Hi, I want us to build a delivery robot for small restaurants: a three-shelf rack on wheels that follows magnetic tape on the floor. The customers are family places that can't pay for a robot that maps the room. Staff load the food, pick a table on the robot and send it off. It stops at a 13.56 MHz tag by that table, says it's there, and goes home. Each shelf takes one standard canteen tray, 454 x 326 mm, with up to 10 kg on it and 200 mm of free height for the food. It should do 0.5 m/s and last an 8-hour shift on a charge.

Dining rooms are tight. Keep it within 520 mm wide, 580 mm long and 1350 mm tall, and under 32 kg empty so two people can lift it into a van. There are ramps up to 1:12, and it must start on them fully loaded and stay put there with the power off. Floors get wet, soup gets spilled, and it's wiped down every day. Guests will lean on it, so allow for a 100 N hand on any shelf edge. It mustn't run over feet or push its trays into a table top, and stopping can't depend on software. If it dies in an 850 mm aisle, a waiter must be able to turn it round and wheel it away.

We'd make about 300 a year, and I'd like the build cost near 1,500 euros. We're a normal equipment maker: machining, sheet metal, welding, printing, painting and assembly in house or nearby, and regular suppliers for mouldings, castings, extrusions, rubber, electronics and catalogue parts.

**Design reasoning**

**What the ramp and the trays ask for**

I size the drive at the brief's limits: 32 kg empty plus 30 kg of food, or 62 kg and 608 N. Climbing 1:12 takes 51 N, rolling at 3% takes 18 N, and a gentle start at 0.3 m/s² takes 19 N. That is 88 N to start and 69 N to keep climbing.

The trays go in lengthwise, so the shelves are 440 mm deep and the base is 470 mm square. The tray's rim hangs over the shelf's lip.

**Drive wheels in the middle**

Two driven wheels steer by their speed difference. With the axle at one end and casters at the other, the far corners would sweep a circle of about 1030 mm, too much for the aisle. With the axle in the middle and a caster at each corner, the circle is about 720 mm.

Six wheels don't share a floor by themselves. At the foot of a 1:12 ramp, the middle wheels lie 177/12 × 203/380 = 7.9 mm below the line between the casters, so a rigid axle would hang in the air. Springing the drive wheels is the usual cure. To start a full load up the ramp at a friction of 0.35 they need about 250 N, but the empty robot weighs only about 275 N, so the same springs would leave almost nothing on its casters.

A lever shares any load in proportion. On each side a rocker carries the drive wheel at its nose and the trailing caster under its tail, and the frame rests on its pivot, 80 mm behind the axle. The leading casters are fixed to the chassis. With the load centred over the axle, the pivots take 177/257 of it and the drive wheels 123/203 of that, or 42%. The rocker moves from -3.75 to +5.5 degrees, enough for a dip of 9 mm or a hump of 13 mm. Rubber buffers end the travel, and a small coil-over damper steadies it.

**Torque, and what sets the width**

The wheels are 120 mm in diameter, so 88 N is 2.6 N m a wheel and the steady climb 2.1 N m. A brushed 35 W motor at 5000 rpm with a 51:1 planetary head gives 2.3 N m rated, and 5 N m at the driver's current limit. At 480 deg/s the robot does 0.5 m/s. Spring-applied brakes hold 3 N m a wheel, or 100 N at the tyres, against 51 N on the ramp.

The wheel sits directly on the gearhead's shaft, which saves a second set of bearings and a coupling. Each motor unit is 156 mm long. Two of them end to end, with 12 mm between, put the tyres 400 mm apart over their outsides. Housings and walls bring that to 470 mm.

**The rocker's nose is the critical section**

Only the rocker's inner wall reaches forward to the motor. With full load and a hand on a rear corner, one tyre carries about 230 N on the level, close to the gearhead's 250 N; facing up a ramp it carries more, which has to be worked out. A sideways shove that makes it skid at friction 0.6 adds 140 N at the floor. That puts another 140 N × 60 mm = 8.4 N m on the gearhead's bearings, which the 250 N doesn't cover, so they are to be tested.

The narrowest section, slanting from the bend relief to the sloping top edge, is 52 × 3.42 mm. It sees 14.3 N m of twist (70 MPa of shear) and 14.4 N m of bending (141 MPa), together about 185 MPa against 235 for S235. The edge of the bend relief will see more; I estimate up to 230 MPa, too near 235 to pass, so a thicker wall has to be worked out, and this piece gets a load test first.

The rocker turns in flanged sintered bushes on a ground stainless pin, screwed between the walls of a folded bridge. That bridge is also the wheel's housing, and the rack bolts to its roof, so most of the trays' weight goes straight to the pivot.

**Folded sheet at 300 a year**

A moulded body would look softer, but a 30,000 euro mould adds 100 euros to each robot in the first year, against an aim of 1,500. Laser-cut, folded sheet needs no tooling, so nearly every made piece is that. The pins are turned and ground, the screen's seal and the battery's pad are cut foam, and the circuit boards are etched and populated.

The chassis, bridges and rockers are S235. The cover, uprights and sill are DC01 steel of 1.21 mm, welded and powder coated. Shelves, lids and head are aluminium 5052: steel shelves of the same gauge would add about 7 kg.

**Rack and shelves**

Two uprights and a sill, all lipped channels 150 mm wide and 23 mm deep, form a welded U that also hides the cables. Shelves stand 285 mm apart. Each is a 2.28 mm pan with a 14 mm lip, deepened to 20 mm where two screws a side hold it. A 100 N hand on a corner acts 144 mm beyond the deep part. That is 14.4 N m on a section of about 123 mm³ (the lip with 50 mm of floor), or 117 MPa against about 190. An evenly filled 10 kg tray adds 14 N a side at 52 mm, or 6 MPa. Ledges on the upright covers carry a shelf until its screws are in.

The head holds a 4.3 inch touch screen on a 40 degree slope, behind a foam seal.

**Stopping without software, rolling without power**

The stop button, a rubber safety edge along the foot of the leading wall and the hand release's switch are normally closed, and lie in series with the motor relay's coil. Opening any of them cuts the motors' supply and the current that holds the brakes open.

The edge has 25 mm of travel after it switches. On the level the brakes stop 62 kg from 0.2 m/s in 0.2²/(2 × 1.6) = 12 mm, plus about 6 mm of delay. From 0.5 m/s it takes 78 mm. Going down a ramp with a full load, only 49 N of braking is left, and a stop from 0.2 m/s takes 25 mm plus 6 mm, which is too much. On a wet ramp, at a friction of 0.35 and with the mass centre guessed 450 mm up, the drive wheels carry about 215 N and leave only 24 N. From 0.1 m/s that still stops it in 13 mm plus 3 mm. So the robot sets off, and nears whatever a sensor reports, at 0.1 m/s. Three ultrasonic sensors look ahead at 110 mm height; a fourth, under the top shelf, looks for table tops.

A knob lifts both brakes through Bowden cables. Pushed at 1 m/s, the motors turn at about 8100 rpm and generate more than the battery's voltage, so a relay parts each motor from its driver.

**Power, wiring and spills**

A 19.2 V, 10 Ah iron-phosphate pack holds 192 Wh. At an estimated mean of 24 W that is 8 hours. The guide sensor stands 25 mm above the floor at the leading end, with the tag reader behind it.

The deck has no hatch, and the boards hang face down beneath it. Cables go up through grommets into the sill and uprights. Motor leads have a free loop for the rocker's movement.

**Building and opening it**

Each drive is built on the bench in its bridge and screwed to the open chassis. The cover is wired upside down, lowered on and screwed. The chassis's leads are plugged in through the belly opening, then the rack, shelves and head follow. In service the belly lid shows every board plug, and the battery slides out through a sealed hatch in the leading wall.

**Against the brief**

- Size: met. 470 wide, 518 long over the safety edge and stop button, 1200 tall, against 520, 580 and 1350.
- Empty mass: about 28 kg when the pieces are added up; to be weighed.
- Trays and free height: met, with 243 mm against 200 at the tightest place, under the high sensor.
- 10 kg a shelf and a 100 N hand: met by calculation for the shelf. On the top shelf's rear edge the hand tips with 14 N m, against about 20 N m estimated for the empty frame; to be tested. With its mass centre also 450 mm up, it keeps only 250 N × (80 - 369/12) mm = 12 N m facing up a ramp: missed there while it drives unlocked, so the pivot's place has to be worked out again. Missed for a level 100 N in any direction: at that shelf it makes 100 N × 0.81 m = 81 N m, and even with its rockers locked the empty robot can tip at about 56 N m toward the rear, 275 N × 192 mm = 53 N m to a side and 275 N × 177 mm = 49 N m toward the front. How the base can hold that has to be worked out with the lock.
- 0.5 m/s: met. 5000 rpm / 51 = 98 rpm would give 0.62 m/s.
- Ramp: torque, wheel travel and brakes met. Starting needs friction of about 0.35, so a wet ramp is to be tested.
- 8 hours: not shown. 192 Wh / 24 W just reaches it on paper, with no reserve for ageing cells; to be tested, and a larger pack worked out.
- Turning in 850 mm: met, 720 mm. Turning it by hand and wheeling it away: not shown, as the push that turns the 51:1 heads has yet to be worked out.
- Feet: to be tested at the slow speed, where a full load going down a wet ramp stops in 13 + 3 = 16 mm, against the edge's 25 mm. Missed for a foot that no sensor reports: the edge can meet it at 0.5 m/s, and that stop takes 78 mm even on the level. Before release, the sensors must cover every foot in its path, or the edge must give way by more than the stop.
- Table tops: to be tested.
- Tape, tag and voice: to be tested. The speaker faces down inside a base without sound holes, so it may need some.
- Stopping without software: met for the button and the edge, missed for the sensors. Slowing down for what a sensor reports does need software. So the ultrasonic sensors, and any speed above 0.55 m/s, must also open the relay's coil through a hard-wired circuit. Its distance must cover a loaded stop down a wet ramp from that speed: 391 mm, plus 17 mm for the brakes' delay, 38 mm for the edge, which reaches that far ahead of the sensors, and the sensors' own delay. That delay, and how the robot starts again after such a halt, have to be worked out.
- Spills and wiping: to be tested. The voltmeter and rocker switch snap in without seals, so they need sealed types or a cover first.
- Cost: not costed; a priced parts list is due before release. Folded sheet, brushed motors and catalogue parts serve it.

Three weak spots come with this layout and stay open. A pull of about 20 N at the head leans the empty robot back 3.75 degrees onto its buffers, because the pivots lie close to the axle. Heavy trays must be lifted off, not dragged. And there are no sensors behind, so it only drives forwards and turns on a loop of tape. The buyer has yet to say whether tight rooms have space for loops; if not, it needs sensors and an edge behind.

The first two can spill hot soup on a guest, so a lock must hold the rockers to the frame while the robot stands, but not before it has stopped, or the braked wheels could lift off the floor at the foot of a ramp. The empty robot then tips only over its trailing casters, at about 275 N × 203 mm = 56 N m. The brake release's knob must open the lock too, or a dead robot wheeled to the foot of a ramp could be left with its braked wheels in the air. How strong the lock must be, how it learns that the robot stands, and its link to the knob have to be worked out.

The lock, a base that holds against a level hand, the sensor circuit and the other changes asked for above aren't in the model that follows, and hold up its release. The tests are pulls at the head and dragged full trays, standing and driving, feet and table tops before the sensors, needless halts in narrow aisles, and a dummy foot at the edge, on the level and down a wet ramp.

design.py (build123d, millimetres) builds the pieces and their assembly, and ends with product, the parts list, where each made piece names the folder of its shop programs. Its other words: bodies: what moves as one, the first standing still; joins: how the copies of a body hold; joints: a tree, each at 0 in the pose drawn; stops: copies that meet at the end of a range; loops: pins that close a linkage; couples: gears, screws, belts and cables; rolls: how it runs on the floor; springs: their two ends; cables: drawn only; order: each copy with the way it comes from, and how far; show: about six seconds of the product at work; along: threaded on before the wire is fixed; carries: the load of its use; yearly: how many are made in a year; spec: the ratings, loads, sizes and flows of such a product; drives: what moves each axis; tools: tool points with their payload. Part 1 of 3:

FILE: design.py
"""Magnetic-guided food delivery robot: a three-shelf rack on a differential-drive base. It leads with +y."""

import math

from build123d import *


# Stock sheet, inside bend radii and hole sizes
SKIN_T, THIN_T, FLOOR_T, PLATE_T, SHELF_T, SEAT_T = 1.21, 0.91, 1.52, 1.9, 2.28, 3.04
BEND_R, PLATE_R, SHELF_R, SEAT_R = 1.6, 2, 2.3, 3
SEAM, COAT_ROOM = 0.2, 0.4  # at a weld, and between coated pieces
CLEAR = {3: 3.4, 4: 4.5, 5: 5.5}
STANDOFF_D = {3: 4.2, 4: 7.1}
COARSE = {4: 5.2, 5: 6, 6: 7}  # where folded or welded pieces must find each other
CLINCH = {3: (4.2, 6.3, 1.5), 4: (5.4, 7.9, 2), 5: (6.4, 8.7, 2), 6: (8.7, 11, 4)}  # hole, body, height
LEAD_IN = 0.5

# Base cover and what stands in its walls: (x, height above the floor)
WIDTH, DEPTH, GAP, DECK = 470, 470, 35, 150
METER_AT, ROCKER_AT, FUSE_AT, STOP_AT, SOCKET_AT = (108, 92), (108, 60), (108, 122), (157, 92), (-157, 92)
METER_CUT, ROCKER_CUT = (45.5, 26.5), (28, 11)  # the panel cut-outs of a 48 mm meter and a KCD3 rocker
SMALL_BUSH, LARGE_BUSH, BUSH_PLAY = 12, 16, 0.4  # M12 x 1 and M16 x 1 panel threads
SONAR_X, SONAR_Z = 150, 110  # one at each side of the leading wall, and one between them in the hatch
EDGE, EDGE_Z, RAIL_T, EDGE_THREAD_L = (460, 40, 20), 30, 9, 8  # the safety edge along the foot of the leading wall
EDGE_TAB, EDGE_SCREW_X, EDGE_LEAD_AT = (30, 12), 130, (94, 220, 25)
RELEASE_AT, RELEASE_L, RELEASE_STROKE, KNOB_STEM = (-200, 120), 45, 10, 25  # the knob that frees both brakes, in the leading wall
SKIRT_SCREW_X, SKIRT_SCREW_Z = 144, 44.5
LEADING_SCREW_X = 140  # between the hatch and the caster brackets
DRIVER_X, DRIVER_Y, DRIVER_PITCH, DRIVER_DROP = 92, -150, (64, 84), 10
SPEAKER_Y, SPEAKER_PITCH, SPEAKER_EAR = -177, 53, 2
RISER_X, RISER_D, GROMMET_HOLE, GROMMET_ROOM = 50, 4, 13, 22  # a cable up each upright, and holes that pass its plug
HATCH_Z, HATCH_OPENING, HATCH, HATCH_DEPTH, HATCH_PITCH = 95.5, (216, 81), (266, 103), 6, (240, 52)  # in the leading wall
HATCH_CORNER, GASKET_W, GASKET_T = 4, 8, 6  # the gasket is squeezed by a fifth
CLIP_DROP, CLIP_Y, FUSE_L = 7, 10, 44  # leads under the deck
MINUS_X, PLUS_X, SONAR_LANE = 100, 112, 124  # the supply on the right, the charge lead on the left
CENTRE_LANE, RELEASE_LANE = 38, -128
CEILING = DECK - SKIN_T

# Chassis
PAN_W, PAN_D, PAN_H = WIDTH - 2 * (SKIN_T + COAT_ROOM), DEPTH - 2 * (SKIN_T + COAT_ROOM), 18
RIM_SHORT = 27  # each rim ends so far before a caster's axis
BAY_X, BAY, MOTOR_SLOT_W = 182, (44, 126), 56  # for the drive wheels and their motors
TROUGH_L, TROUGH_H, TROUGH_FLANGE = 316, 9, 12  # closes the floor under the motors
BELLY_OPENING, BELLY_PLATE, BELLY_PITCH = (260, 104), (292, 124), (278, 60)  # under all three boards and their plugs
FLOOR = GAP + FLOOR_T

# Casters
CASTER_X, CASTER_Y, TRAILING_Y, CASTER_D, CASTER_W = 192, 192, -188, 50, 20
CASTER_H, CASTER_TRAIL, CASTER_PLATE, CASTER_PITCH, CASTER_PLATE_T = 66, 15, 50, 38, 2
CASTER_SWIVELS = (0, 0, 55, 28)  # rear right, rear left, front left, front right
WELL_R, SEAT_BACK, SEAT_FRONT, SEAT_FOOT = 45, 42, 30, 18

# Drive, from the wheel inward along the axle. The wheel sits on the gearhead's own shaft and ball bearings
WHEEL_D, WHEEL_W, RIM_D, TRACK = 120, 30, 100, 370
AXLE_Z, WHEEL_X = WHEEL_D / 2, (TRACK - WHEEL_W) / 2
GEARHEAD_D, GEARHEAD_L, CAN_D, CAN_L, BRAKE_L, ENCODER_L = 42, 54, 45, 66, 24, 12  # a 42 mm planetary head on a 775 motor
MOTOR_CIRCLE, MOTOR_BOSS, MOTOR_THREAD_L, SHAFT_D, COLLAR_D = 35, 25, 8, 12, 15
KEY_W, KEY_L, KEYWAY_DEPTH = 4, 20, 2.5  # DIN 6885 A, 4 x 4 x 20
THREAD_DEPTH, DRILL_DEPTH, TAP_DRILL = 13, 17, 4.2  # blind M5 holes
WASHER_T = 1.5
LEVER_PIVOT, LEVER_L, LEVER_T, LEVER_SWING, SHEATH_STOP = 25, 19, 3, 30, 30  # each brake's hand release, from the axle

# Suspension: on each side a rocker carries the drive wheel and the trailing caster. Its pivot lies close behind the tyre, so that the drive wheels
# bear nearly half of the weight at any load, and a spring damper steadies it. The leading casters are rigid. Places are (y, height above the floor)
PIVOT_AT, DROOP, BUMP = (-80, 81), 3.75, 5.5  # degrees: a dip of 9 or a hump of 13 between the casters
BOGIE_T, BOGIE_R = 3.42, 3.4  # the rocker's sheet and its inside bend radius
BOGIE_W, BOGIE_TAIL, BOGIE_FRONT, BOGIE_RELIEF, BOGIE_CORNER = 60, -215, -66, 20, 6
BOGIE_HEEL, OUTER_WALL = [(-185, 82), (-145, 96)], [(BOGIE_FRONT, 96)]
INNER_WALL = [(-105, 141), (-48, 141), (54, 82), (54, 62), (14, 38), (-14, 38), (BOGIE_FRONT + BOGIE_RELIEF, 58)]  # it reaches forward to carry the motor
BUSH_BORE, BUSH_D, BUSH_L, BUSH_FLANGE, BUSH_PRESS = 10, 13, 10, (16, 1.5), 0.04  # ISO 2795 flanged bush, s7 in an H7 seat
PIN_D, END_PLAY = 9.95, 0.5
BUFFER_AT, BUFFER_D, BUFFER_T, BUFFER_PLAY = (44, 72), 15, 9, 1.5  # it runs in a slot of the bridge
DAMPER_L, DAMPER_LEAN, DAMPER_D, DAMPER_ROD_D = 90, 45, 12, 4  # between its eyes, from the buffer's screw up to the bridge
EYE_D, EYE_W, SLEEVE_D, SLEEVE_L, SPACER_L = 13, 6, 8, 10, 5
SPRING_D, SPRING_WIRE, SPRING_SEATS = 17, 1.5, (13, 16)  # 2 N/mm and 8 shorter than free, so it presses with 16 N
BRIDGE_L, BRIDGE_LAP, INNER_FOOT, OUTER_FOOT, OUTER_FOOT_L, BRIDGE_SHOULDER = 186, 17, 22, 18, 112, 72
BRIDGE_ARCH, BRIDGE_WINDOW, INNER_SCREW_AT, OUTER_SCREW_AT = (54, 70), (96, 72), (146, 72), (213.5, 44)
ROOF_WINDOW, ROOF_WINDOW_Y = (44, 36), 65
MOTOR_X, PIN_L = CASTER_X - BOGIE_W / 2, BOGIE_W + 2 * (BUSH_FLANGE[1] + END_PLAY)
BRAKE_X = MOTOR_X - GEARHEAD_L - CAN_L
SHAFT_L = WHEEL_X + WHEEL_W - 0.5 - MOTOR_X
DAMPER_X = MOTOR_X - BUFFER_T - SLEEVE_L / 2
DAMPER_TOP = (BUFFER_AT[0] - DAMPER_L * math.sin(math.radians(DAMPER_LEAN)), BUFFER_AT[1] + DAMPER_L * math.cos(math.radians(DAMPER_LEAN)))

# Battery, sensors and boards
BATTERY, BATTERY_Y, BATTERY_SOCKET_X, PAD_T, PAD_SQUEEZE = (200, 100, 50), 130, 70, 6, 2
HOLDER_TOP, HOLDER_W, HOLDER_FOOT, HOLDER_LIP, HOLDER_PITCH = 78, 48, 22, (20, 22), 230  # the pack slides out over the guide bar
STRAP_W, STRAP_T = 25, 1.5
BATTERY_Z = HOLDER_TOP + PAD_T - PAD_SQUEEZE
GUIDE_BAR, GUIDE_Y, GUIDE_Z, GUIDE_PITCH, GUIDE_SCREW_Z, GUIDE_THREAD_L = (180, 17, 45), 202, 25, 120, 63, 9
ANGLE_W, ANGLE_H, ANGLE_FOOT, ANGLE_SCREW_Y, GUIDE_ADJUST, GUIDE_SOCKET_AT = 140, 38, 25, 218, 5, (-70, 52)
READER, READER_Y, READER_PITCH, READER_EAR = (70, 46, 10), 66, 84, 2.5  # under the floor, clear of its steel
BOARD_T, BOARD_HOLE = 1.6, 3.2
CONTROLLER, CONTROLLER_PLATE, CONTROLLER_DROP, STANDOFF_L = (150, 100), (156, 104), 20, 10  # it hangs face down under the drivers
CONTROLLER_HOLES = [(-69, -44), (69, -44), (-69, 44), (69, 44), (0, -44), (0, 30)]
DRIVER = (74, 94)
DRIVER_Z = CEILING - DRIVER_DROP - BOARD_T
CONTROLLER_PLATE_Z = DRIVER_Z - CONTROLLER_DROP
POWER_PIN_PITCH, PIN_HOLES = 5, {"XT30": 1.8, "VH": 1.7}
PLUG_SIZES = {"XT30": (POWER_PIN_PITCH, 5.2, 18), "VH": (3.96, 8.5, 16), "XH": (2.5, 5.75, 10), "PH": (2, 4.5, 8)}  # pitch, width, height when mated
# Series and ways of each kind. No plug at the pack's voltage fits an XH header, and all four-way headers have the same supply pins
PLUG_KINDS = {"Power plug": ("XT30", 2), "Power socket": ("XT30", 2), "Motor plug": ("VH", 4), "Meter plug": ("PH", 2), "Guide plug": ("PH", 4),
              "Two-way plug": ("XH", 2), "Three-way plug": ("XH", 3), "Four-way plug": ("XH", 4), "Six-way plug": ("XH", 6)}
# Plugs on the boards: (kind, x, y)
CONTROLLER_PLUGS = {
    "battery": ("Power plug", 60, -20), "right supply": ("Power socket", 22, -42), "left supply": ("Power socket", 46, -42),
    "meter": ("Meter plug", 66, -4), "stop": ("Two-way plug", 66, 10), "speaker": ("Three-way plug", -18, -43), "guide bar": ("Guide plug", 18, 43),
    "right encoder": ("Four-way plug", -54, 43), "right sonar": ("Four-way plug", -36, 43), "screen": ("Four-way plug", -18, 43),
    "reader": ("Four-way plug", 0, 43), "left sonar": ("Four-way plug", 36, 43), "left encoder": ("Four-way plug", 54, 43),
    "centre sonar": ("Four-way plug", -CENTRE_LANE, 26), "edge": ("Two-way plug", -66, 10), "release": ("Two-way plug", 54, 10),
    "shelf sonar": ("Four-way plug", 38, 26), "right driver": ("Six-way plug", -62, 26), "left driver": ("Six-way plug", 62, 26),
}
DRIVER_PLUGS = {"motor": ("Motor plug", 0, 26), "supply": ("Power plug", 0, -22), "signal": ("Six-way plug", 0, -39)}

# Rack
HEIGHT, CHANNEL_W, CHANNEL_H, CHANNEL_LIP = 1200, 150, 23, 27
STRIP_W, RACK_SCREW_Y = 132, 57
SHELF_Z, SHELF_PITCH, SHELVES, SHELF_D, SHELF_LIP, SHELF_SCREW_UP = 225, 285, 3, 440, 14, 8.5
SHELF_EAR, SHELF_EAR_L = 20, (128, 152)  # the side lips are deeper where they are screwed on; length at the top and at the root
SHIM_T, SHIM_L = FLOOR_T, 132  # a gauge thinner or thicker where the rack and the shelf need it
LEDGE_W, LEDGE_L, LEDGE_RELIEF = 60, 12, 1.5  # tabs of the strips, on which each shelf slides in
LEDGE_DROP = 0.5  # within the play of the shelf's holes, so that its screws go in and then carry it
STRIP_SCREW_UP = 150
SILL_SCREW_X = (-180, -72, 72, 180)
RACK_BOLT_X, RACK_BOLT_Y = (174, 204), 30
FOOT_W, FOOT_L, FOOT_H = 84, 80, 70
LIP_X = WIDTH / 2 - CHANNEL_H
INNER_X = LIP_X - THIN_T
CHEEK_X = INNER_X - COAT_ROOM  # the uprights spring apart at the top to take the head
SHELF_X = CHEEK_X - SHIM_T
STRIP_Z = DECK + CHANNEL_H + THIN_T + 2 * COAT_ROOM
SHELF_LEVELS = [SHELF_Z + k * SHELF_PITCH for k in range(SHELVES)]
HANGER_Y, HANGER_W, HANGER_FOOT, HANGER_H, HANGER_TILT = 215, 66, 32, 38, 15
HANGER_SONAR, STUD_AT, STUD_D, SHELF_CABLE_Z = 23, (25, 193), 3, 772

# Head
HEAD_Z, HEAD_FRONT, SLOPE, HEAD_W = 1089, 32, 40, 421
HEAD_REAR_LIP, HEAD_LOWER_LIP, HEAD_LIP_SCREW_X = 22, 45, 150
HEAD_SCREWS_AT = [(-RACK_SCREW_Y, 1106), (RACK_SCREW_Y, 1130), (RACK_SCREW_Y, 1172)]
HEAD_CABLE_Z = 1130
WINDOW, WINDOW_R, SCREEN_PITCH, SCREEN_DEPTH = (100, 72), 5, (120, 78), 7
DISPLAY, DISPLAY_T, SEAL_W, SEAL_T, SEAL_GAP = (92, 68), 2, 5, 1.5, 1  # the seal lies behind the sheet, squeezed by a third
HEAD_H = HEIGHT - HEAD_Z
SLOPE_RUN = (HEAD_H - HEAD_FRONT) / math.tan(math.radians(SLOPE))
REAR_SCREW_Z, LOWER_SCREW_Y = HEAD_H - HEAD_REAR_LIP + 9, HEAD_LOWER_LIP - CHANNEL_W / 2 - 9

# Tray
TRAY_W, TRAY_D, TRAY_CORNER_D, TRAY_T = 326, 454, 406, 2
TRAY_FLOOR, TRAY_MOUTH, TRAY_RIM, TRAY_HANDLE = (296, 362), (320, 412), 20, 29
HANDLE_TOP_W, HANDLE_FOOT_W, TRAY_RIBS, TRAY_RIB_PITCH = 174, 304, 36, 7.6

X, Y, Z = Vector(1, 0, 0), Vector(0, 1, 0), Vector(0, 0, 1)
BOTH = (-1, 1)
ON_BASE = (Align.CENTER, Align.CENTER, Align.MIN)
HANGING = (Align.CENTER, Align.CENTER, Align.MAX)


def facing(point, way):
    return Location(Plane(point, z_dir=way))


def grid(x, y):
    return [(i * x / 2, j * y / 2) for i in BOTH for j in BOTH]


def folded(plane, path, t, r):
    """The section of a bent sheet: one face follows the path, and the metal lies to its left. r is the inside radius."""
    points = [Vector(p) for p in path]
    lefts = [Z.cross(b - a).normalized() for a, b in zip(points, points[1:])]
    with BuildSketch(plane) as section:
        with BuildLine():
            for depth in (0, t):
                end = points[0] + lefts[0] * depth
                for corner, a, b in zip(points[1:], lefts, lefts[1:]):
                    inward = r + t if a.cross(b).Z > 0 else -r
                    centre = corner + (a + b) * (inward / (1 + a.dot(b)))
                    bend = [centre + way * (depth - inward) for way in (a, (a + b).normalized(), b)]
                    Line(end, bend[0])
                    ThreePointArc(*bend)
                    end = bend[2]
                Line(end, points[-1] + lefts[-1] * depth)
            for k in (0, -1):
                Line(points[k], points[k] + lefts[k] * t)
        make_face()
    return section.sketch


def trough(plane, width, height, t, r, down=False):
    """A U section between z = 0 and its height, open upward or downward."""
    w = width / 2
    path = [(w, 0), (w, height), (-w, height), (-w, 0)] if down else [(-w, height), (-w, 0), (w, 0), (w, height)]
    return folded(plane, path, t, r)


def hat(plane, inside, height, span, t, r):
    """A top-hat section that stands on its two feet."""
    w = inside / 2
    return folded(plane, [(-span / 2, 0), (-w, 0), (-w, height - t), (w, height - t), (w, 0), (span / 2, 0)], t, r)


def lipped_channel(plane):
    """The section of the uprights and the sill, with its web at 0."""
    w, lip = CHANNEL_W / 2, CHANNEL_W / 2 - CHANNEL_LIP
    path = [(-lip, CHANNEL_H), (-w, CHANNEL_H), (-w, 0), (w, 0), (w, CHANNEL_H), (lip, CHANNEL_H)]
    return folded(plane, path, SKIN_T, BEND_R)


def pan(width, depth, height, t, r, down=False):
    """A pan with four walls; the end walls lap the side walls at the corners."""
    corner = r + t
    with BuildPart() as part:
        extrude(trough(Plane.XZ, width, height, t, r, down), depth / 2 - corner, both=True)
        extrude(trough(Plane.YZ, depth, height, t, r, down), width / 2 - corner, both=True)
        low = 0 if down else corner
        with Locations(*[(0, s * (depth - t) / 2, low) for s in BOTH]):
            Box(width, t, height - corner, align=ON_BASE)
        with Locations(*[(s * (width - t) / 2, 0, low) for s in BOTH]):
            Box(t, depth - 2 * (t + SEAM), height - corner, align=ON_BASE)
    return part.part


def half_section(points):
    """Radius and height of a turned outline."""
    with BuildSketch(Plane.XZ) as section:
        Polygon(*points, align=None)
    return section.sketch


def blind_thread(top, way):
    """An M5 hole with its tap drill's run-out, from z = top into the metal."""
    point = TAP_DRILL / 2 / math.tan(math.radians(59))
    steps = [(0, 0), (2.5, 0), (2.5, THREAD_DEPTH), (TAP_DRILL / 2, THREAD_DEPTH), (TAP_DRILL / 2, DRILL_DEPTH), (0, DRILL_DEPTH + point)]
    with BuildPart() as hole:
        revolve(half_section([(r, top + way * z) for r, z in steps]), Axis.Z)
    return hole.part


# Hole patterns that two or more pieces share, in plan
CORNERS = [(CASTER_X, CASTER_Y), (-CASTER_X, CASTER_Y), (-CASTER_X, TRAILING_Y), (CASTER_X, TRAILING_Y)]
RACK_BOLT_XY = [(s * x, t * RACK_BOLT_Y) for s in BOTH for x in RACK_BOLT_X for t in BOTH]
SKIRT_SCREWS = [(s * x, t) for t, x in zip(BOTH, (SKIRT_SCREW_X, LEADING_SCREW_X)) for s in BOTH]  # x, and which wall
RISER_XY = [(s * RISER_X, 0) for s in BOTH]
DRIVE_SCREW_XY = [(s * x, t * y) for s in BOTH for x, y in (INNER_SCREW_AT, OUTER_SCREW_AT) for t in BOTH]
BELLY_SCREW_XY = [(x, DRIVER_Y + y) for x, y in grid(*BELLY_PITCH)]
DRIVER_SCREW_XY = [(s * DRIVER_X + x, DRIVER_Y + y) for s in BOTH for x, y in grid(*DRIVER_PITCH)]
HANGER_XY = [(x, y) for x, y in DRIVER_SCREW_XY if abs(x) < DRIVER_X]
SPEAKER_SCREW_XY = [(s * SPEAKER_PITCH / 2, SPEAKER_Y) for s in BOTH]
STANDOFF_XY = [(x, DRIVER_Y + y) for x, y in CONTROLLER_HOLES]
READER_SCREW_XY = [(s * READER_PITCH / 2, READER_Y) for s in BOTH]
HOLDER_SCREW_XY = [(s * HOLDER_PITCH / 2, BATTERY_Y) for s in BOTH]
ANGLE_SCREW_XY = [(s * GUIDE_PITCH / 2, ANGLE_SCREW_Y) for s in BOTH]
SILL_SCREW_XY = [(x, s * RACK_SCREW_Y) for x in SILL_SCREW_X for s in BOTH]
SHELF_SCREW_YZ = [(s * RACK_SCREW_Y, z + SHELF_SCREW_UP) for z in SHELF_LEVELS for s in BOTH]
STRIP_SCREW_YZ = [(s * RACK_SCREW_Y, z + STRIP_SCREW_UP) for z in SHELF_LEVELS for s in BOTH]
STUD_XY = [(s * STUD_AT[0], STUD_AT[1]) for s in BOTH]
HATCH_SCREW_XZ = [(x, HATCH_Z + z) for x, z in grid(*HATCH_PITCH)]
MOTOR_SCREW_AT = grid(MOTOR_CIRCLE / math.sqrt(2), MOTOR_CIRCLE / math.sqrt(2))
GUIDE_THREADS_AT = [Vector(s * GUIDE_PITCH / 2, GUIDE_BAR[1] / 2, GUIDE_SCREW_Z - GUIDE_Z) for s in BOTH]
HANGER_FACE = Rot(-HANGER_TILT, 0, 0) * facing((0, 0, -HANGER_SONAR), Y)
SLOPE_FACE = Plane((0, (SLOPE_RUN - CHANNEL_W) / 2, (HEAD_H + HEAD_FRONT) / 2), x_dir=X, z_dir=Z.rotate(Axis.X, SLOPE))


# ---------------------------------------------------------------- base

def make_base_cover():
    height = DECK - GAP
    with BuildPart() as cover:
        add(pan(WIDTH, DEPTH, height, SKIN_T, BEND_R, down=True))  # the corner seams are welded and ground by hand, and drawn only as folded
        with BuildSketch(Plane.XZ.offset(DEPTH / 2).shift_origin((0, -DEPTH / 2, -GAP))):
            with Locations(METER_AT):
                Rectangle(*METER_CUT)
            with Locations(ROCKER_AT):
                Rectangle(*ROCKER_CUT)
            with Locations(FUSE_AT, SOCKET_AT):
                Circle((SMALL_BUSH + BUSH_PLAY) / 2)
            with Locations(STOP_AT):
                Circle((LARGE_BUSH + BUSH_PLAY) / 2)
        extrude(amount=-SKIN_T, mode=Mode.SUBTRACT)
        with Locations(*[facing((x, DEPTH / 2, z - GAP), Y) for x, z in ((-SONAR_X, SONAR_Z), (SONAR_X, SONAR_Z), RELEASE_AT)]):
            Hole((LARGE_BUSH + BUSH_PLAY) / 2, SKIN_T)
        with BuildSketch(Plane.XZ.offset(-DEPTH / 2)):  # two tabs carry the safety edge
            with GridLocations(2 * EDGE_SCREW_X, 0, 2, 1):
                RectangleRounded(EDGE_TAB[0], 2 * EDGE_TAB[1], HATCH_CORNER)
                with Locations((0, EDGE_Z - GAP)):
                    Circle(CLEAR[4] / 2, mode=Mode.SUBTRACT)
        extrude(amount=SKIN_T)
        with Locations(*[facing((x, t * DEPTH / 2, SKIRT_SCREW_Z - GAP), Y) for x, t in SKIRT_SCREWS]):
            Hole(COARSE[4] / 2, SKIN_T)
        with BuildSketch(Plane.XZ.offset(-DEPTH / 2).shift_origin((0, DEPTH / 2, HATCH_Z - GAP))):
            RectangleRounded(*HATCH_OPENING, HATCH_CORNER)
            with Locations(*grid(*HATCH_PITCH)):
                Circle(STANDOFF_D[4] / 2)
        extrude(amount=SKIN_T, mode=Mode.SUBTRACT)
        with BuildSketch(Plane.XY.offset(height)):
            with Locations(*DRIVER_SCREW_XY, *SPEAKER_SCREW_XY):
                Circle(CLEAR[3] / 2)
            with Locations(*RACK_BOLT_XY):
                Circle(COARSE[6] / 2)
            with Locations(*RISER_XY):
                Circle(GROMMET_HOLE / 2)
        extrude(amount=-SKIN_T, mode=Mode.SUBTRACT)
    return cover.part


def make_hatch():
    """A shallow pan: its rim and four standoffs set the gasket's squeeze."""
    with BuildPart() as hatch:
        add(pan(*HATCH, HATCH_DEPTH, SKIN_T, BEND_R))
        with Locations(*grid(*HATCH_PITCH)):
            Hole(CLEAR[4] / 2)
        with Locations((0, SONAR_Z - HATCH_Z)):
            Hole((LARGE_BUSH + BUSH_PLAY) / 2)
    return hatch.part


def make_chassis():
    with BuildPart() as chassis:
        extrude(trough(Plane.XZ.offset(RIM_SHORT - CASTER_Y), PAN_W, PAN_H, FLOOR_T, BEND_R), CASTER_Y - TRAILING_Y - 2 * RIM_SHORT)
        extrude(trough(Plane.YZ, PAN_D, PAN_H, FLOOR_T, BEND_R), CASTER_X - RIM_SHORT, both=True)
        with BuildSketch():
            with Locations(*CORNERS):
                Circle(WELL_R)
            with Locations(EDGE_LEAD_AT[:2]):
                Circle(GROMMET_HOLE / 2)
            with GridLocations(2 * BAY_X, 0, 2, 1):
                RectangleRounded(*BAY, 4)
            Rectangle(2 * BAY_X, MOTOR_SLOT_W)
            with Locations((0, DRIVER_Y)):
                RectangleRounded(*BELLY_OPENING, 6)
            with Locations((0, READER_Y)):
                RectangleRounded(READER[0] - 4, READER[1] - 2, 4)
            with Locations((0, GUIDE_Y - GUIDE_BAR[1] / 2)):
                RectangleRounded(GUIDE_BAR[0] + 3, GUIDE_BAR[1] + 3, 2)
            with Locations(*DRIVE_SCREW_XY):
                Circle(COARSE[5] / 2)
            with Locations(*HOLDER_SCREW_XY, *ANGLE_SCREW_XY, *BELLY_SCREW_XY):
                Circle(CLINCH[4][0] / 2)
            with Locations(*READER_SCREW_XY):
                Circle(CLINCH[3][0] / 2)
        extrude(amount=FLOOR_T, mode=Mode.SUBTRACT)
        with Locations(*[facing((x, t * PAN_D / 2, SKIRT_SCREW_Z - GAP), Y) for x, t in SKIRT_SCREWS]):
            Hole(CLINCH[4][0] / 2, FLOOR_T)
    return chassis.part


def make_caster_bracket():
    """A seat on two legs; each leg has a foot on the floor and a tab that butts on the chassis's rim."""
    height, back = CASTER_H - FLOOR, -SEAT_BACK
    path = [(back - SEAT_T - SEAT_FOOT, 0), (back, 0), (back, height), (SEAT_FRONT, height)]
    width, rim = SEAT_BACK + SEAT_FRONT - SEAT_R, PAN_W / 2 - FLOOR_T - CASTER_X
    with BuildPart() as bracket:
        for section, way in ((Plane.XZ.offset(-SEAT_FRONT), -Y), (Plane.YZ.offset(SEAT_FRONT), -X)):
            extrude(folded(section, path, SEAT_T, SEAT_R), width, dir=way)
            with BuildSketch(section):
                with Locations((back - SEAT_T / 2, height / 2)):
                    Rectangle(SEAT_T, height - 2 * (SEAT_T + SEAT_R) - 1)
            extrude(amount=rim - SEAT_FRONT, dir=-way)
        with Locations(*grid(CASTER_PITCH, CASTER_PITCH)):
            Hole(CLINCH[5][0] / 2)
    return bracket.part


def make_motor_trough():
    with BuildPart() as part:
        w, rise = MOTOR_SLOT_W / 2, TROUGH_H - THIN_T
        half = [(w + TROUGH_FLANGE, 0), (w, 0), (w - rise, -rise)]  # flanks at 45 degrees
        extrude(folded(Plane.YZ, half + [(-y, z) for y, z in half[::-1]], THIN_T, BEND_R), TROUGH_L / 2, both=True)
    return part.part


def buffer_path():
    """Where the buffer's centre is when the rocker has dropped, and when it has risen."""
    pivot = Vector(PIVOT_AT)
    return [pivot + (Vector(BUFFER_AT) - pivot).rotate(Axis.Z, angle) for angle in (-DROOP, BUMP)]


def mirrored(part):
    with BuildPart() as left:
        add(part)
        mirror(about=Plane.YZ, mode=Mode.REPLACE)
    return left.part


def make_right_bridge():
    """Inner wall and roof of the wheel's housing, which carries the rack on the rocker's pin."""
    w, top = PIN_L / 2, CEILING - PLATE_T
    path = [(-w - PLATE_T - INNER_FOOT, FLOOR), (-w, FLOOR), (-w, top), (w + PLATE_T, top), (w + PLATE_T, top - BRIDGE_LAP)]
    low, high = buffer_path()
    way = (high - low).normalized()
    with BuildPart() as bridge:
        extrude(folded(Plane.XZ, path, PLATE_T, PLATE_R), BRIDGE_L / 2, both=True)
        with BuildSketch(Plane.YZ):
            with Locations((0, FLOOR)):
                SlotCenterToCenter(2 * (BRIDGE_ARCH[1] - FLOOR), BRIDGE_ARCH[0], rotation=90)
            SlotCenterPoint((low + high) / 2, high - way * BUFFER_PLAY, BUFFER_D + 2 * BUFFER_PLAY)
            with Locations(DAMPER_TOP):
                Circle(CLINCH[5][0] / 2)
            with Locations(PIVOT_AT):
                Circle(CLEAR[5] / 2)
        extrude(amount=-BRIDGE_L / 2, mode=Mode.SUBTRACT)
        with BuildSketch(Plane.XY.offset(top)):
            with GridLocations(0, 2 * ROOF_WINDOW_Y, 1, 2):
                RectangleRounded(*ROOF_WINDOW, BOGIE_CORNER)
        extrude(amount=PLATE_T, mode=Mode.SUBTRACT)
        with Locations(*[(INNER_SCREW_AT[0] - CASTER_X, s * INNER_SCREW_AT[1], FLOOR + PLATE_T) for s in BOTH]):
            Hole(CLINCH[5][0] / 2, PLATE_T)
        with Locations(*[(x - CASTER_X, y, CEILING) for x, y in RACK_BOLT_XY if x > 0]):
            Hole(CLINCH[6][0] / 2, PLATE_T)
    return bridge.part


def make_left_bridge():
    return mirrored(make_right_bridge())


def make_right_bridge_side():
    """The housing's outer wall, which laps the bridge's lip. Its foot is turned inward, away from the chassis's rim."""
    w, sole = PIN_L / 2, FLOOR + PLATE_T
    foot, end = OUTER_FOOT_L / 2, BRIDGE_L / 2
    with BuildPart() as side:
        extrude(folded(Plane.XZ, [(w, CEILING - PLATE_T - PLATE_R), (w, sole), (w - OUTER_FOOT, sole)], PLATE_T, PLATE_R), end, both=True)
        with BuildSketch(Plane.YZ):
            with Locations((0, AXLE_Z + BRIDGE_WINDOW[1] / 2 - 10)):
                RectangleRounded(*BRIDGE_WINDOW, 10)
            Polygon((foot, FLOOR), (end, FLOOR), (end, BRIDGE_SHOULDER), (foot, sole + PLATE_R + 2 * PLATE_T), align=None)
            mirror(about=Plane.YZ)
            with Locations(PIVOT_AT):
                Circle(CLEAR[5] / 2)
        extrude(amount=end, mode=Mode.SUBTRACT)
        with Locations(*[(OUTER_SCREW_AT[0] - CASTER_X, s * OUTER_SCREW_AT[1], sole) for s in BOTH]):
            Hole(CLINCH[5][0] / 2)
    return side.part


def make_left_bridge_side():
    return mirrored(make_right_bridge_side())


def make_belly_cover():
    with BuildPart() as cover:
        with BuildSketch():
            RectangleRounded(*BELLY_PLATE, 6)
            with Locations(*grid(*BELLY_PITCH)):
                Circle(CLEAR[4] / 2, mode=Mode.SUBTRACT)
        extrude(amount=SKIN_T)
    return cover.part


def make_controller_plate():
    """It hangs on the drivers' inner screws, and roofs the controller."""
    with BuildPart() as plate:
        with BuildSketch():
            RectangleRounded(*CONTROLLER_PLATE, 6)
            with Locations(*[(x, y - DRIVER_Y) for x, y in HANGER_XY]):
                Circle(CLEAR[3] / 2, mode=Mode.SUBTRACT)
            with Locations(*CONTROLLER_HOLES):
                Circle(STANDOFF_D[3] / 2, mode=Mode.SUBTRACT)
        extrude(amount=PLATE_T)
    return plate.part


def make_battery_holder():
    """A table on two legs, with a lip on each side and two behind the pack."""
    inside, depth, height = BATTERY[0] + 5, BATTERY[1], HOLDER_TOP - FLOOR
    (lip_w, lip_h), under = HOLDER_LIP, height - PLATE_T
    back = -depth / 2 - PLATE_R - PLATE_T
    with BuildPart() as holder:
        span = inside + 2 * (PLATE_T + HOLDER_FOOT)
        extrude(hat(Plane.XZ, inside, height, span, PLATE_T, PLATE_R), HOLDER_W / 2, both=True)
        with Locations((0, 0, height)):
            Box(inside - 2 * PLATE_R, depth, PLATE_T, align=HANGING)
        extrude(trough(Plane((0, depth / 2, under), x_dir=X, z_dir=-Y), inside + 2 * PLATE_T, lip_h, PLATE_T, PLATE_R), lip_w)
        for s in BOTH:
            lip = folded(Plane.YZ.offset(s * BATTERY[0] / 4), [(back, under + lip_h), (back, under), (0, under)], PLATE_T, PLATE_R)
            extrude(lip, lip_w, both=True)
        with GridLocations(HOLDER_PITCH, 0, 2, 1):
            Hole(CLEAR[4] / 2)
    return holder.part


def make_battery_pad():
    with BuildPart() as pad:
        with BuildSketch():
            RectangleRounded(BATTERY[0] - 20, BATTERY[1] - 20, 4)
        extrude(amount=PAD_T)
    return pad.part


def make_sensor_bracket():
    with BuildPart() as bracket:
        path = [(-ANGLE_FOOT, 0), (0, 0), (0, ANGLE_H)]
        extrude(folded(Plane.YZ, path, PLATE_T, PLATE_R), ANGLE_W / 2, both=True)
        with Locations(*[(x, GUIDE_Y - y) for x, y in ANGLE_SCREW_XY]):
            Hole(CLEAR[4] / 2)
        with BuildSketch(Plane.XZ):
            with Locations(*[(s * GUIDE_PITCH / 2, GUIDE_SCREW_Z - FLOOR) for s in BOTH]):
                SlotCenterToCenter(2 * GUIDE_ADJUST, CLEAR[4], rotation=90)
        extrude(amount=PLATE_T, mode=Mode.SUBTRACT)
    return bracket.part


def bare_board(size, holes, plugs):
    with BuildPart() as board:
        Box(*size, BOARD_T, align=ON_BASE)
        with Locations(*holes):
            Hole(BOARD_HOLE / 2)
        for kind, x, y in plugs.values():
            series, ways = PLUG_KINDS[kind]
            if series in PIN_HOLES:
                with Locations((x, y)), GridLocations(PLUG_SIZES[series][0], 0, ways, 1):
                    Hole(PIN_HOLES[series] / 2)
    return board.part


def make_controller_board():
    return bare_board(CONTROLLER, CONTROLLER_HOLES, CONTROLLER_PLUGS)


def make_driver_board():
    return bare_board(DRIVER, grid(*DRIVER_PITCH), DRIVER_PLUGS)


# ---------------------------------------------------------------- suspension

def make_right_rocker_arm():
    """A channel over the trailing caster. x = 0 is its middle; y and z are the robot's.
    The inner wall is highest where it leaves the channel, over a bend relief that ends in a full round."""
    w, root = BOGIE_W / 2, CASTER_H + BOGIE_T + BOGIE_R + 1
    notch = [(BOGIE_FRONT + BOGIE_RELIEF, root)]
    with BuildPart() as arm:
        section = Plane((0, BOGIE_FRONT, CASTER_H), x_dir=X, z_dir=-Y)
        extrude(trough(section, BOGIE_W, root - CASTER_H, BOGIE_T, BOGIE_R), BOGIE_FRONT - BOGIE_TAIL)
        for x, corners, relief in ((-w, INNER_WALL, notch), (w - BOGIE_T, OUTER_WALL, [])):
            with BuildSketch(Plane.YZ.offset(x)) as wall:
                Polygon((BOGIE_TAIL, root), *BOGIE_HEEL, *corners, *relief, (BOGIE_FRONT, root), align=None)
                fillet([v for v in wall.vertices() if (round(v.X), round(v.Y)) in BOGIE_HEEL + corners], BOGIE_CORNER)
                if relief:
                    with Locations((BOGIE_FRONT + BOGIE_RELIEF / 2, root)):
                        Circle(BOGIE_RELIEF / 2, mode=Mode.SUBTRACT)
            extrude(amount=BOGIE_T, dir=X)
        with Locations(facing((0, *PIVOT_AT), X)):
            Hole(BUSH_D / 2)
        with Locations(facing((0, *BUFFER_AT), X), *[(x, TRAILING_Y + y, CASTER_H) for x, y in grid(CASTER_PITCH, CASTER_PITCH)]):
            Hole(CLINCH[5][0] / 2)
        with Locations(Pos(0, 0, AXLE_Z) * Location(Plane.YZ)):
            Hole(MOTOR_BOSS / 2 + 0.1)
            with Locations(*MOTOR_SCREW_AT):
                Hole(CLEAR[4] / 2)
    return arm.part


def make_left_rocker_arm():
    return mirrored(make_right_rocker_arm())


def make_pivot_pin():
    r, c = PIN_D / 2, LEAD_IN
    with BuildPart() as pin:
        revolve(half_section([(0, 0), (r - c, 0), (r, c), (r, PIN_L - c), (r - c, PIN_L), (0, PIN_L)]), Axis.Z)
        add([blind_thread(0, 1), blind_thread(PIN_L, -1)], mode=Mode.SUBTRACT)
    return pin.part


# ---------------------------------------------------------------- rack

def make_upright():
    """The right one, with its web's outer face at x = 0; the left one is the same, turned round."""
    height, corner = HEIGHT - DECK, BEND_R + SKIN_T
    with BuildPart() as upright:
        extrude(lipped_channel(Plane((0, 0, 0), x_dir=Y, z_dir=Z)), height, dir=Z)
        with Locations((0, 0, height)):
            Box(2 * corner, CHANNEL_W, corner, align=HANGING, mode=Mode.SUBTRACT)
        cap = [(0, height - 2 * corner), (0, height), (SKIN_T + SEAM - CHANNEL_H, height)]
        extrude(folded(Plane.XZ, cap, SKIN_T, BEND_R), CHANNEL_W / 2 - corner, both=True)
        with Locations((-CHANNEL_H / 2, 0, height)):
            Box(CHANNEL_H - 2 * corner, CHANNEL_W - 2 * (SKIN_T + SEAM), SKIN_T, align=HANGING)
        for size, places in ((4, SHELF_SCREW_YZ + STRIP_SCREW_YZ), (5, HEAD_SCREWS_AT)):
            with Locations(*[facing((-CHANNEL_H, y, z - DECK), X) for y, z in {(s * y, z) for y, z in places for s in BOTH}]):
                Hole(CLINCH[size][0] / 2, SKIN_T)
    return upright.part


def make_sill():
    with BuildPart() as sill:
        extrude(lipped_channel(Plane.YZ), LIP_X, both=True)
        with Locations(*RACK_BOLT_XY):
            Hole(COARSE[6] / 2, SKIN_T)
        with Locations(*RISER_XY):
            Hole(GROMMET_ROOM / 2, SKIN_T)
        with Locations(*[(x, y, CHANNEL_H) for x, y in SILL_SCREW_XY]):
            Hole(CLINCH[4][0] / 2, SKIN_T)
    return sill.part


def make_foot_bracket():
    heel = WIDTH / 2 - SKIN_T
    with BuildPart() as bracket:
        extrude(folded(Plane.XZ, [(-FOOT_L, 0), (0, 0), (0, FOOT_H)], PLATE_T, PLATE_R), FOOT_W / 2, both=True)
        with Locations(*[(x - heel, y) for x, y in RACK_BOLT_XY if x > 0]):
            Hole(COARSE[6] / 2)
    return bracket.part


def make_upright_strip():
    """x runs across the strip, y up from its lower end; a ledge for each shelf is folded out of it toward -z."""
    levels, knee = [z - LEDGE_DROP - STRIP_Z for z in SHELF_LEVELS], BEND_R + THIN_T
    with BuildPart() as strip:
        with BuildSketch():
            length = HEIGHT - 1 - STRIP_Z
            with Locations((0, length / 2)):
                RectangleRounded(STRIP_W, length, 2)
            for size, places in ((4, SHELF_SCREW_YZ + STRIP_SCREW_YZ), (5, HEAD_SCREWS_AT)):
                with Locations(*{(s * y, z - STRIP_Z) for y, z in places for s in BOTH}):
                    Circle(COARSE[size] / 2, mode=Mode.SUBTRACT)
            with Locations((0, HEAD_CABLE_Z - STRIP_Z)):
                Circle(GROMMET_ROOM / 2, mode=Mode.SUBTRACT)
            with Locations((0, SHELF_CABLE_Z - STRIP_Z)):
                Circle(GROMMET_HOLE / 2, mode=Mode.SUBTRACT)
            with Locations(*[(0, y - knee - LEDGE_RELIEF) for y in levels]):
                Rectangle(LEDGE_W + 2 * LEDGE_RELIEF, LEDGE_L + knee + 2 * LEDGE_RELIEF, align=(Align.CENTER, Align.MIN), mode=Mode.SUBTRACT)
        extrude(amount=THIN_T)
        for y in levels:
            ledge = [(y, -LEDGE_L), (y, THIN_T), (y - knee - LEDGE_RELIEF, THIN_T)]
            extrude(folded(Plane.YZ, ledge, THIN_T, BEND_R), LEDGE_W / 2, both=True)
    return strip.part


def make_sill_strip():
    with BuildPart() as strip:
        with BuildSketch():
            RectangleRounded(2 * SHELF_X, STRIP_W, 2)
            with Locations(*SILL_SCREW_XY):
                Circle(COARSE[4] / 2, mode=Mode.SUBTRACT)
        extrude(amount=THIN_T)
    return strip.part


def make_shelf():
    top, root = (length / 2 for length in SHELF_EAR_L)
    with BuildPart() as shelf:
        add(pan(2 * SHELF_X, SHELF_D, SHELF_LIP, SHELF_T, SHELF_R))  # the corners are welded shut and ground by hand, and drawn only as folded
        with BuildSketch(*[Plane.YZ.offset(x) for x in (-SHELF_X, SHELF_X - SHELF_T)]):
            Polygon((-root, SHELF_LIP), (root, SHELF_LIP), (top, SHELF_EAR), (-top, SHELF_EAR), align=None)
        extrude(amount=SHELF_T)
        with Locations(*[facing((x, y, SHELF_SCREW_UP), X) for x, y in grid(2 * SHELF_X, 2 * RACK_SCREW_Y)]):
            Hole(COARSE[4] / 2, SHELF_T)
    return shelf.part


def make_top_shelf():
    with BuildPart() as shelf:
        add(make_shelf())
        with Locations(*STUD_XY):
            Hole(STUD_D / 2)  # two flush studs close these again
    return shelf.part


def make_sensor_hanger():
    """An angle under the top shelf's leading edge. Its sensor looks ahead and a little down, at table tops and seats."""
    tip = Vector(0, -HANGER_H).rotate(Axis.Z, -HANGER_TILT)
    with BuildPart() as hanger:
        extrude(folded(Plane.YZ, [tip, (0, 0), (-HANGER_FOOT, 0)], PLATE_T, PLATE_R), HANGER_W / 2, both=True)
        fillet(hanger.edges().filter_by(lambda edge: abs(edge.length - PLATE_T) < 0.01).sort_by(Axis.Z)[:2], BOGIE_CORNER)
        with Locations(HANGER_FACE):
            Hole((LARGE_BUSH + BUSH_PLAY) / 2, PLATE_T)
        with BuildSketch():
            with Locations(*[(x, y - HANGER_Y) for x, y in STUD_XY]):
                Circle(CLEAR[3] / 2)
            with Locations((0, -HANGER_FOOT)):
                RectangleRounded(HANGER_W / 2, HANGER_FOOT + 4, HATCH_CORNER)  # lets the sensor's nut pass
        extrude(amount=-PLATE_T, mode=Mode.SUBTRACT)
    return hanger.part


def make_shelf_shim():
    """It fills what is left between a shelf and an upright; the ledge holds it until the screws are in."""
    with BuildPart() as shim:
        with BuildSketch():
            with Locations((0, SHELF_EAR / 2)):
                RectangleRounded(SHIM_L, SHELF_EAR, 3)
            with Locations(*[(s * RACK_SCREW_Y, SHELF_SCREW_UP) for s in BOTH]):
                Circle(COARSE[4] / 2, mode=Mode.SUBTRACT)
        extrude(amount=SHIM_T)
    return shim.part


def head_outline():
    """The head's outer corners in y and z, from the rear lip over the top to the lower lip. The lips lie inside the cover."""
    front, rear = -CHANNEL_W / 2, CHANNEL_W / 2 - THIN_T
    return [(rear, HEAD_H - HEAD_REAR_LIP), (rear, HEAD_H), (front + SLOPE_RUN, HEAD_H), (front, HEAD_FRONT), (front, THIN_T), (front + HEAD_LOWER_LIP, THIN_T)]


def make_head():
    with BuildPart() as head:
        extrude(folded(Plane.YZ, head_outline(), SKIN_T, BEND_R), HEAD_W / 2, both=True)
        with BuildSketch(SLOPE_FACE):
            RectangleRounded(*WINDOW, WINDOW_R)
            with Locations(*grid(*SCREEN_PITCH)):
                Circle(CLEAR[3] / 2)
        extrude(amount=2 * SKIN_T, both=True, mode=Mode.SUBTRACT)
        for s in BOTH:
            with Locations(facing((s * HEAD_LIP_SCREW_X, CHANNEL_W / 2, REAR_SCREW_Z), Y), (s * HEAD_LIP_SCREW_X, LOWER_SCREW_Y, 0)):
                Hole(CLINCH[4][0] / 2, THIN_T + SKIN_T)
    return head.part


def make_head_cheek():
    """Flat: x and y are the head's y and z. It fills the end of the head, which is welded round it."""
    _, top, crest, brow, chin, _ = head_outline()
    with BuildPart() as cheek:
        with BuildSketch() as outline:
            Polygon(top, crest, brow, chin, (top[0], chin[1]), align=None)
            offset(amount=-SKIN_T, kind=Kind.INTERSECTION)
            fillet(outline.vertices(), BEND_R)
            with Locations(*[(y, z - HEAD_Z) for y, z in HEAD_SCREWS_AT]):
                Circle(COARSE[5] / 2, mode=Mode.SUBTRACT)
            with Locations((0, HEAD_CABLE_Z - HEAD_Z)):
                Circle(GROMMET_HOLE / 2, mode=Mode.SUBTRACT)
        extrude(amount=SKIN_T)
    return cheek.part

def make_head_cover():
    rear = CHANNEL_W / 2
    with BuildPart() as cover:
        path = [(HEAD_LOWER_LIP - rear - 20, 0), (rear, 0), (rear, HEAD_H - 3)]
        extrude(folded(Plane.YZ, path, THIN_T, BEND_R), HEAD_W / 2, both=True)
        for s in BOTH:
            with Locations(facing((s * HEAD_LIP_SCREW_X, rear, REAR_SCREW_Z), Y), (s * HEAD_LIP_SCREW_X, LOWER_SCREW_Y, 0)):
                Hole(COARSE[4] / 2, THIN_T)
    return cover.part


def make_screen_gasket():
    """Closed-cell foam round the window, between the head and the screen's front. The screen's four posts set its squeeze."""
    with BuildPart() as gasket:
        with BuildSketch():
            RectangleRounded(*(size + 2 * SEAL_W for size in WINDOW), WINDOW_R)
            RectangleRounded(*WINDOW, WINDOW_R, mode=Mode.SUBTRACT)
        extrude(amount=SEAL_T)
    return gasket.part


# ---------------------------------------------------------------- bought units

def make_tray():
    def rim_band(depth):
        top = [(-TRAY_W, TRAY_RIM), (-HANDLE_FOOT_W / 2, TRAY_RIM), (-HANDLE_TOP_W / 2, TRAY_HANDLE)]
        top += [(-x, z) for x, z in top[::-1]]
        with BuildSketch(Plane.XZ) as band:
            Polygon(*top, *[(x, z + depth) for x, z in top[::-1]], align=None)
        return band.sketch

    def bowl(wall):
        with BuildPart() as part:
            for z, (w, d), r in ((TRAY_T - wall, TRAY_FLOOR, 12), (TRAY_HANDLE + 1, TRAY_MOUTH, 18)):
                with BuildSketch(Plane.XY.offset(z)):
                    RectangleRounded(w + 2 * wall, d + 2 * wall, r + wall)
            loft(ruled=True)
        return part.part

    with BuildPart() as tray:
        with BuildSketch() as plan:
            end = [(TRAY_W / 2, TRAY_CORNER_D / 2), (HANDLE_TOP_W / 2, TRAY_D / 2), (-HANDLE_TOP_W / 2, TRAY_D / 2), (-TRAY_W / 2, TRAY_CORNER_D / 2)]
            Polygon(*end, *[(-x, -y) for x, y in end], align=None)
            fillet(plan.vertices(), 18)
        extrude(amount=TRAY_HANDLE + 1)
        extrude(rim_band(-2.5), TRAY_D, both=True, mode=Mode.INTERSECT)
        add(bowl(TRAY_T))
        extrude(rim_band(TRAY_HANDLE), TRAY_D, both=True, mode=Mode.SUBTRACT)
        add(bowl(0), mode=Mode.SUBTRACT)
        with Locations((0, 0, TRAY_T)):
            with GridLocations(TRAY_RIB_PITCH, 0, TRAY_RIBS, 1):
                Box(TRAY_RIB_PITCH / 2, TRAY_FLOOR[1] - 10, 0.4, align=ON_BASE)
    return tray.part


def make_ring(outside, bore, length):
    with BuildPart() as ring:
        Cylinder(outside / 2, length, align=ON_BASE)
        Hole(bore / 2)
    return ring.part


def make_gear_motor():
    with BuildPart() as motor:
        Cylinder(GEARHEAD_D / 2, GEARHEAD_L, align=HANGING)
        with Locations((0, 0, -GEARHEAD_L)):
            Cylinder(CAN_D / 2, CAN_L, align=HANGING)
        chamfer(motor.edges().filter_by(GeomType.CIRCLE).group_by(SortBy.RADIUS)[-1], 0.8)
        Cylinder(MOTOR_BOSS / 2, 2.5, align=ON_BASE)
        chamfer(motor.edges().sort_by(Axis.Z)[-1], LEAD_IN)
        with Locations((0, 0, 2.5)):
            Hole(COLLAR_D / 2 + 0.02, 22.5)
        with Locations(*MOTOR_SCREW_AT):
            Hole(2, MOTOR_THREAD_L)
    return motor.part


def make_brake():
    """z = 0 is its middle. Toward +x it has the pivot of its release lever, and a stop for the cable's sheath."""
    r, reach = GEARHEAD_D / 2, LEVER_PIVOT + LEVER_L
    with BuildPart() as brake:
        Cylinder(r, BRAKE_L)
        with Locations((0, r)):
            Box(16, 8, 9)  # keyed socket for motor and brake
        with BuildSketch():
            SlotCenterPoint((r, 0), (LEVER_PIVOT, 0), 9)
            Polygon((r - 4, 11), (reach + 4, SHEATH_STOP - 5), (reach + 4, SHEATH_STOP), (reach - 4, SHEATH_STOP), (r - 9, 16), align=None)
        extrude(amount=4, both=True)
        with Locations((reach, 0)):
            Box(2 * (reach - r), 14, LEVER_T + 0.2, mode=Mode.SUBTRACT)
        with Locations((LEVER_PIVOT, 0)):
            Cylinder(1.5, 8)
        with Locations(facing((reach, SHEATH_STOP, 0), Y)):
            Hole(1.5, 10)
    return brake.part


def make_release_lever():
    """Its cam pushes the brake's armature off the disc, and the brake's spring brings it back."""
    with BuildPart() as lever:
        with BuildSketch():
            with Locations((LEVER_L / 2, 0)):
                SlotCenterToCenter(LEVER_L, 7)
            Circle(1.55, mode=Mode.SUBTRACT)
        extrude(amount=LEVER_T / 2, both=True)
    return lever.part


def damper_eye(z):
    with BuildPart() as eye:
        with Locations(facing((0, 0, z), X)):
            Cylinder(EYE_D / 2, EYE_W)
            Hole(SLEEVE_D / 2 + 0.05)
    return eye.part


def make_damper():
    """The cylinder with the upper eye and spring seat. z = 0 is the lower eye's centre."""
    seat, neck, rim = DAMPER_L - SPRING_SEATS[1], DAMPER_L - EYE_D / 2 + 1, SPRING_D / 2 + 0.5
    mouth, r, bore = seat - 40, DAMPER_D / 2, DAMPER_ROD_D / 2 + 0.03
    with BuildPart() as damper:
        revolve(half_section([(0, seat + 2), (bore, seat + 2), (bore, mouth), (r, mouth), (r, seat), (rim, seat), (rim, seat + 3),
                              (r, seat + 7), (EYE_W / 2 - 0.5, seat + 7), (EYE_W / 2 - 0.5, neck), (0, neck)]), Axis.Z)
        add(damper_eye(DAMPER_L))
    return damper.part


def make_damper_rod():
    seat, neck, rim, r = SPRING_SEATS[0], EYE_D / 2 - 1, SPRING_D / 2 + 0.5, DAMPER_ROD_D / 2
    guide, tip = SPRING_D / 2 - SPRING_WIRE - 0.3, 2 * DAMPER_L / 3
    with BuildPart() as rod:
        revolve(half_section([(0, neck), (EYE_W / 2 - 0.5, neck), (EYE_W / 2 - 0.5, seat - 3), (rim, seat - 3), (rim, seat), (guide, seat),
                              (guide, seat + 3), (r, seat + 3), (r, tip), (0, tip)]), Axis.Z)
        add(damper_eye(0))
    return rod.part


def make_damper_sleeve():
    """The screw clamps it, and the eye turns between its collars."""
    end, collar, r = SLEEVE_L / 2, EYE_W / 2 + END_PLAY, SLEEVE_D / 2
    half = [(2.55, end), (r + 1, end), (r + 1, collar), (r, collar)]
    with BuildPart() as sleeve:
        revolve(half_section(half + [(radius, -z) for radius, z in half[::-1]]), Axis.Z)
    return sleeve.part


def make_encoder():
    with BuildPart() as encoder:
        Cylinder(GEARHEAD_D / 2, ENCODER_L, align=HANGING)
        fillet(encoder.edges().sort_by(Axis.Z)[0], 2)
        with Locations((0, GEARHEAD_D / 2, -ENCODER_L / 2)):
            Box(12, 8, 6)  # keyed socket
    return encoder.part


def make_output_shaft():
    r, collar, shoulder = SHAFT_D / 2 - 0.01, COLLAR_D / 2, WHEEL_X - MOTOR_X
    with BuildPart() as shaft:
        revolve(half_section([(0, -19.9), (collar, -19.9), (collar, shoulder), (r, shoulder), (r, SHAFT_L - LEAD_IN), (r - LEAD_IN, SHAFT_L), (0, SHAFT_L)]), Axis.Z)
        with Locations((0, SHAFT_D / 2 - KEYWAY_DEPTH, TRACK / 2 - MOTOR_X)):
            add(make_key(), mode=Mode.SUBTRACT)
        add(blind_thread(SHAFT_L, -1), mode=Mode.SUBTRACT)
    return shaft.part


def make_bush():
    flange_d, flange_t = BUSH_FLANGE
    with BuildPart() as bush:
        Cylinder((BUSH_D + BUSH_PRESS) / 2, BUSH_L - flange_t, align=HANGING)
        chamfer(bush.edges().sort_by(Axis.Z)[0], LEAD_IN)
        Cylinder(flange_d / 2, flange_t, align=ON_BASE)
        Hole(BUSH_BORE / 2)
    return bush.part


def make_key():
    with BuildPart() as key:
        with BuildSketch(Plane.ZX):
            SlotOverall(KEY_L, KEY_W)
        extrude(amount=KEY_W)
    return key.part


def make_wheel_hub():
    with BuildPart() as hub:
        Cylinder(RIM_D / 2, WHEEL_W, align=ON_BASE)
        for z in (0, WHEEL_W / 2 + 2):
            with Locations((0, 0, z)):
                add(make_ring(RIM_D - 6, 26, WHEEL_W / 2 - 2), mode=Mode.SUBTRACT)
        with PolarLocations(30, 5):
            Hole(11)
        Hole(SHAFT_D / 2)
        with Locations((0, SHAFT_D / 2, 0)):
            Box(KEY_W + 0.03, 3.6, WHEEL_W, align=ON_BASE, mode=Mode.SUBTRACT)
    return hub.part


def make_tyre():
    with BuildPart() as tyre:
        Cylinder(WHEEL_D / 2, WHEEL_W, align=ON_BASE)
        fillet(tyre.edges().filter_by(GeomType.CIRCLE), 5)
        Hole(RIM_D / 2)
    return tyre.part


def make_caster_plate():
    with BuildPart() as plate:
        with BuildSketch():
            RectangleRounded(CASTER_PLATE, CASTER_PLATE, 5)
            with Locations(*grid(CASTER_PITCH, CASTER_PITCH)):
                Circle(CLEAR[5] / 2, mode=Mode.SUBTRACT)
        extrude(amount=-CASTER_PLATE_T)
        race_and_king_pin = [(0, 0), (19, 0), (19, -7), (4, -7), (4, -10.6), (7, -10.6), (7, -12.5), (0, -12.5)]
        revolve(half_section(race_and_king_pin), Axis.Z)
    return plate.part


def make_caster_fork():
    axle, half = (-CASTER_TRAIL, CASTER_D / 2 - CASTER_H), CASTER_W / 2 + 0.3
    with BuildPart() as fork:
        with BuildSketch(Plane.YZ):
            Polygon((14, -9), (-14, -9), (axle[0] - 5, axle[1]), (axle[0] + 5, axle[1]), align=None)
            with Locations(axle):
                Circle(5)
        extrude(amount=half + 2, both=True)
        Box(2 * half, 2 * CASTER_D, 2 * CASTER_H, mode=Mode.SUBTRACT)
        with Locations((0, 0, -10.5)):
            add(make_ring(38, 8.1, 3.45))
        with Locations(facing((0, *axle), X)):
            Cylinder(3, 2 * half + 6)
    return fork.part


def make_caster_wheel():
    with BuildPart() as wheel:
        Cylinder(CASTER_D / 2, CASTER_W)
        fillet(wheel.edges().filter_by(GeomType.CIRCLE), 8)
        Hole(3.05)
    return wheel.part


def make_battery():
    with BuildPart() as battery:
        Box(*BATTERY, align=ON_BASE)
        fillet(battery.edges(), 3)
        with Locations(*[(s * BATTERY_SOCKET_X, BATTERY[1] / 2, BATTERY[2] / 2) for s in BOTH]):
            Box(16, 8, 9)  # keyed charge and discharge sockets, which face the hatch
    return battery.part


def make_battery_strap():
    """It goes round the pack and its table, and closes toward the hatch."""
    height = BATTERY_Z + BATTERY[2] - HOLDER_TOP + PLATE_T
    with BuildPart() as strap:
        with BuildSketch(Plane.YZ):
            with Locations((0, height / 2)):
                RectangleRounded(BATTERY[1] + 2 * STRAP_T, height + 2 * STRAP_T, 2 * STRAP_T)
                Rectangle(BATTERY[1], height, mode=Mode.SUBTRACT)
        extrude(amount=STRAP_W / 2, both=True)
    return strap.part


def make_hatch_gasket():
    """A door seal, laid in the hatch round the opening; its ends meet at the bottom."""
    with BuildPart() as gasket:
        with BuildSketch():
            RectangleRounded(*(size + 2 * GASKET_W for size in HATCH_OPENING), HATCH_CORNER + GASKET_W)
            RectangleRounded(*HATCH_OPENING, HATCH_CORNER, mode=Mode.SUBTRACT)
        extrude(amount=GASKET_T)  # a hollow D in section
    return gasket.part


def make_guide_bar():
    with BuildPart() as bar:
        Box(*GUIDE_BAR, align=ON_BASE)
        fillet(bar.edges().filter_by(Axis.Z), 2)
        with Locations(facing((GUIDE_SOCKET_AT[0], -GUIDE_BAR[1] / 2, GUIDE_SOCKET_AT[1] - GUIDE_Z), -Y)):
            Cylinder(4, 6, align=ON_BASE)  # keyed M8 socket
        with Locations(*[facing(at, Y) for at in GUIDE_THREADS_AT]):
            Hole(2, GUIDE_THREAD_L)
    return bar.part


def make_reader():
    with BuildPart() as reader:
        with BuildSketch():
            RectangleRounded(*READER[:2], 4)
        extrude(amount=-READER[2])
        with BuildSketch():
            SlotCenterToCenter(READER_PITCH, 10)
        extrude(amount=-READER_EAR)
        Box(12, 6, 4, align=ON_BASE)  # keyed socket
        with GridLocations(READER_PITCH, 0, 2, 1):
            Hole(CLEAR[3] / 2)
    return reader.part


def make_speaker():
    with BuildPart() as speaker:
        with BuildSketch():
            SlotCenterToCenter(SPEAKER_PITCH, 9)
        extrude(amount=SPEAKER_EAR)
        revolve(half_section([(0, 0), (20, 0), (20, 18), (17, 18), (6, 13), (0, 15)]), Axis.Z)
        with GridLocations(SPEAKER_PITCH, 0, 2, 1):
            Hole(CLEAR[3] / 2)
    return speaker.part
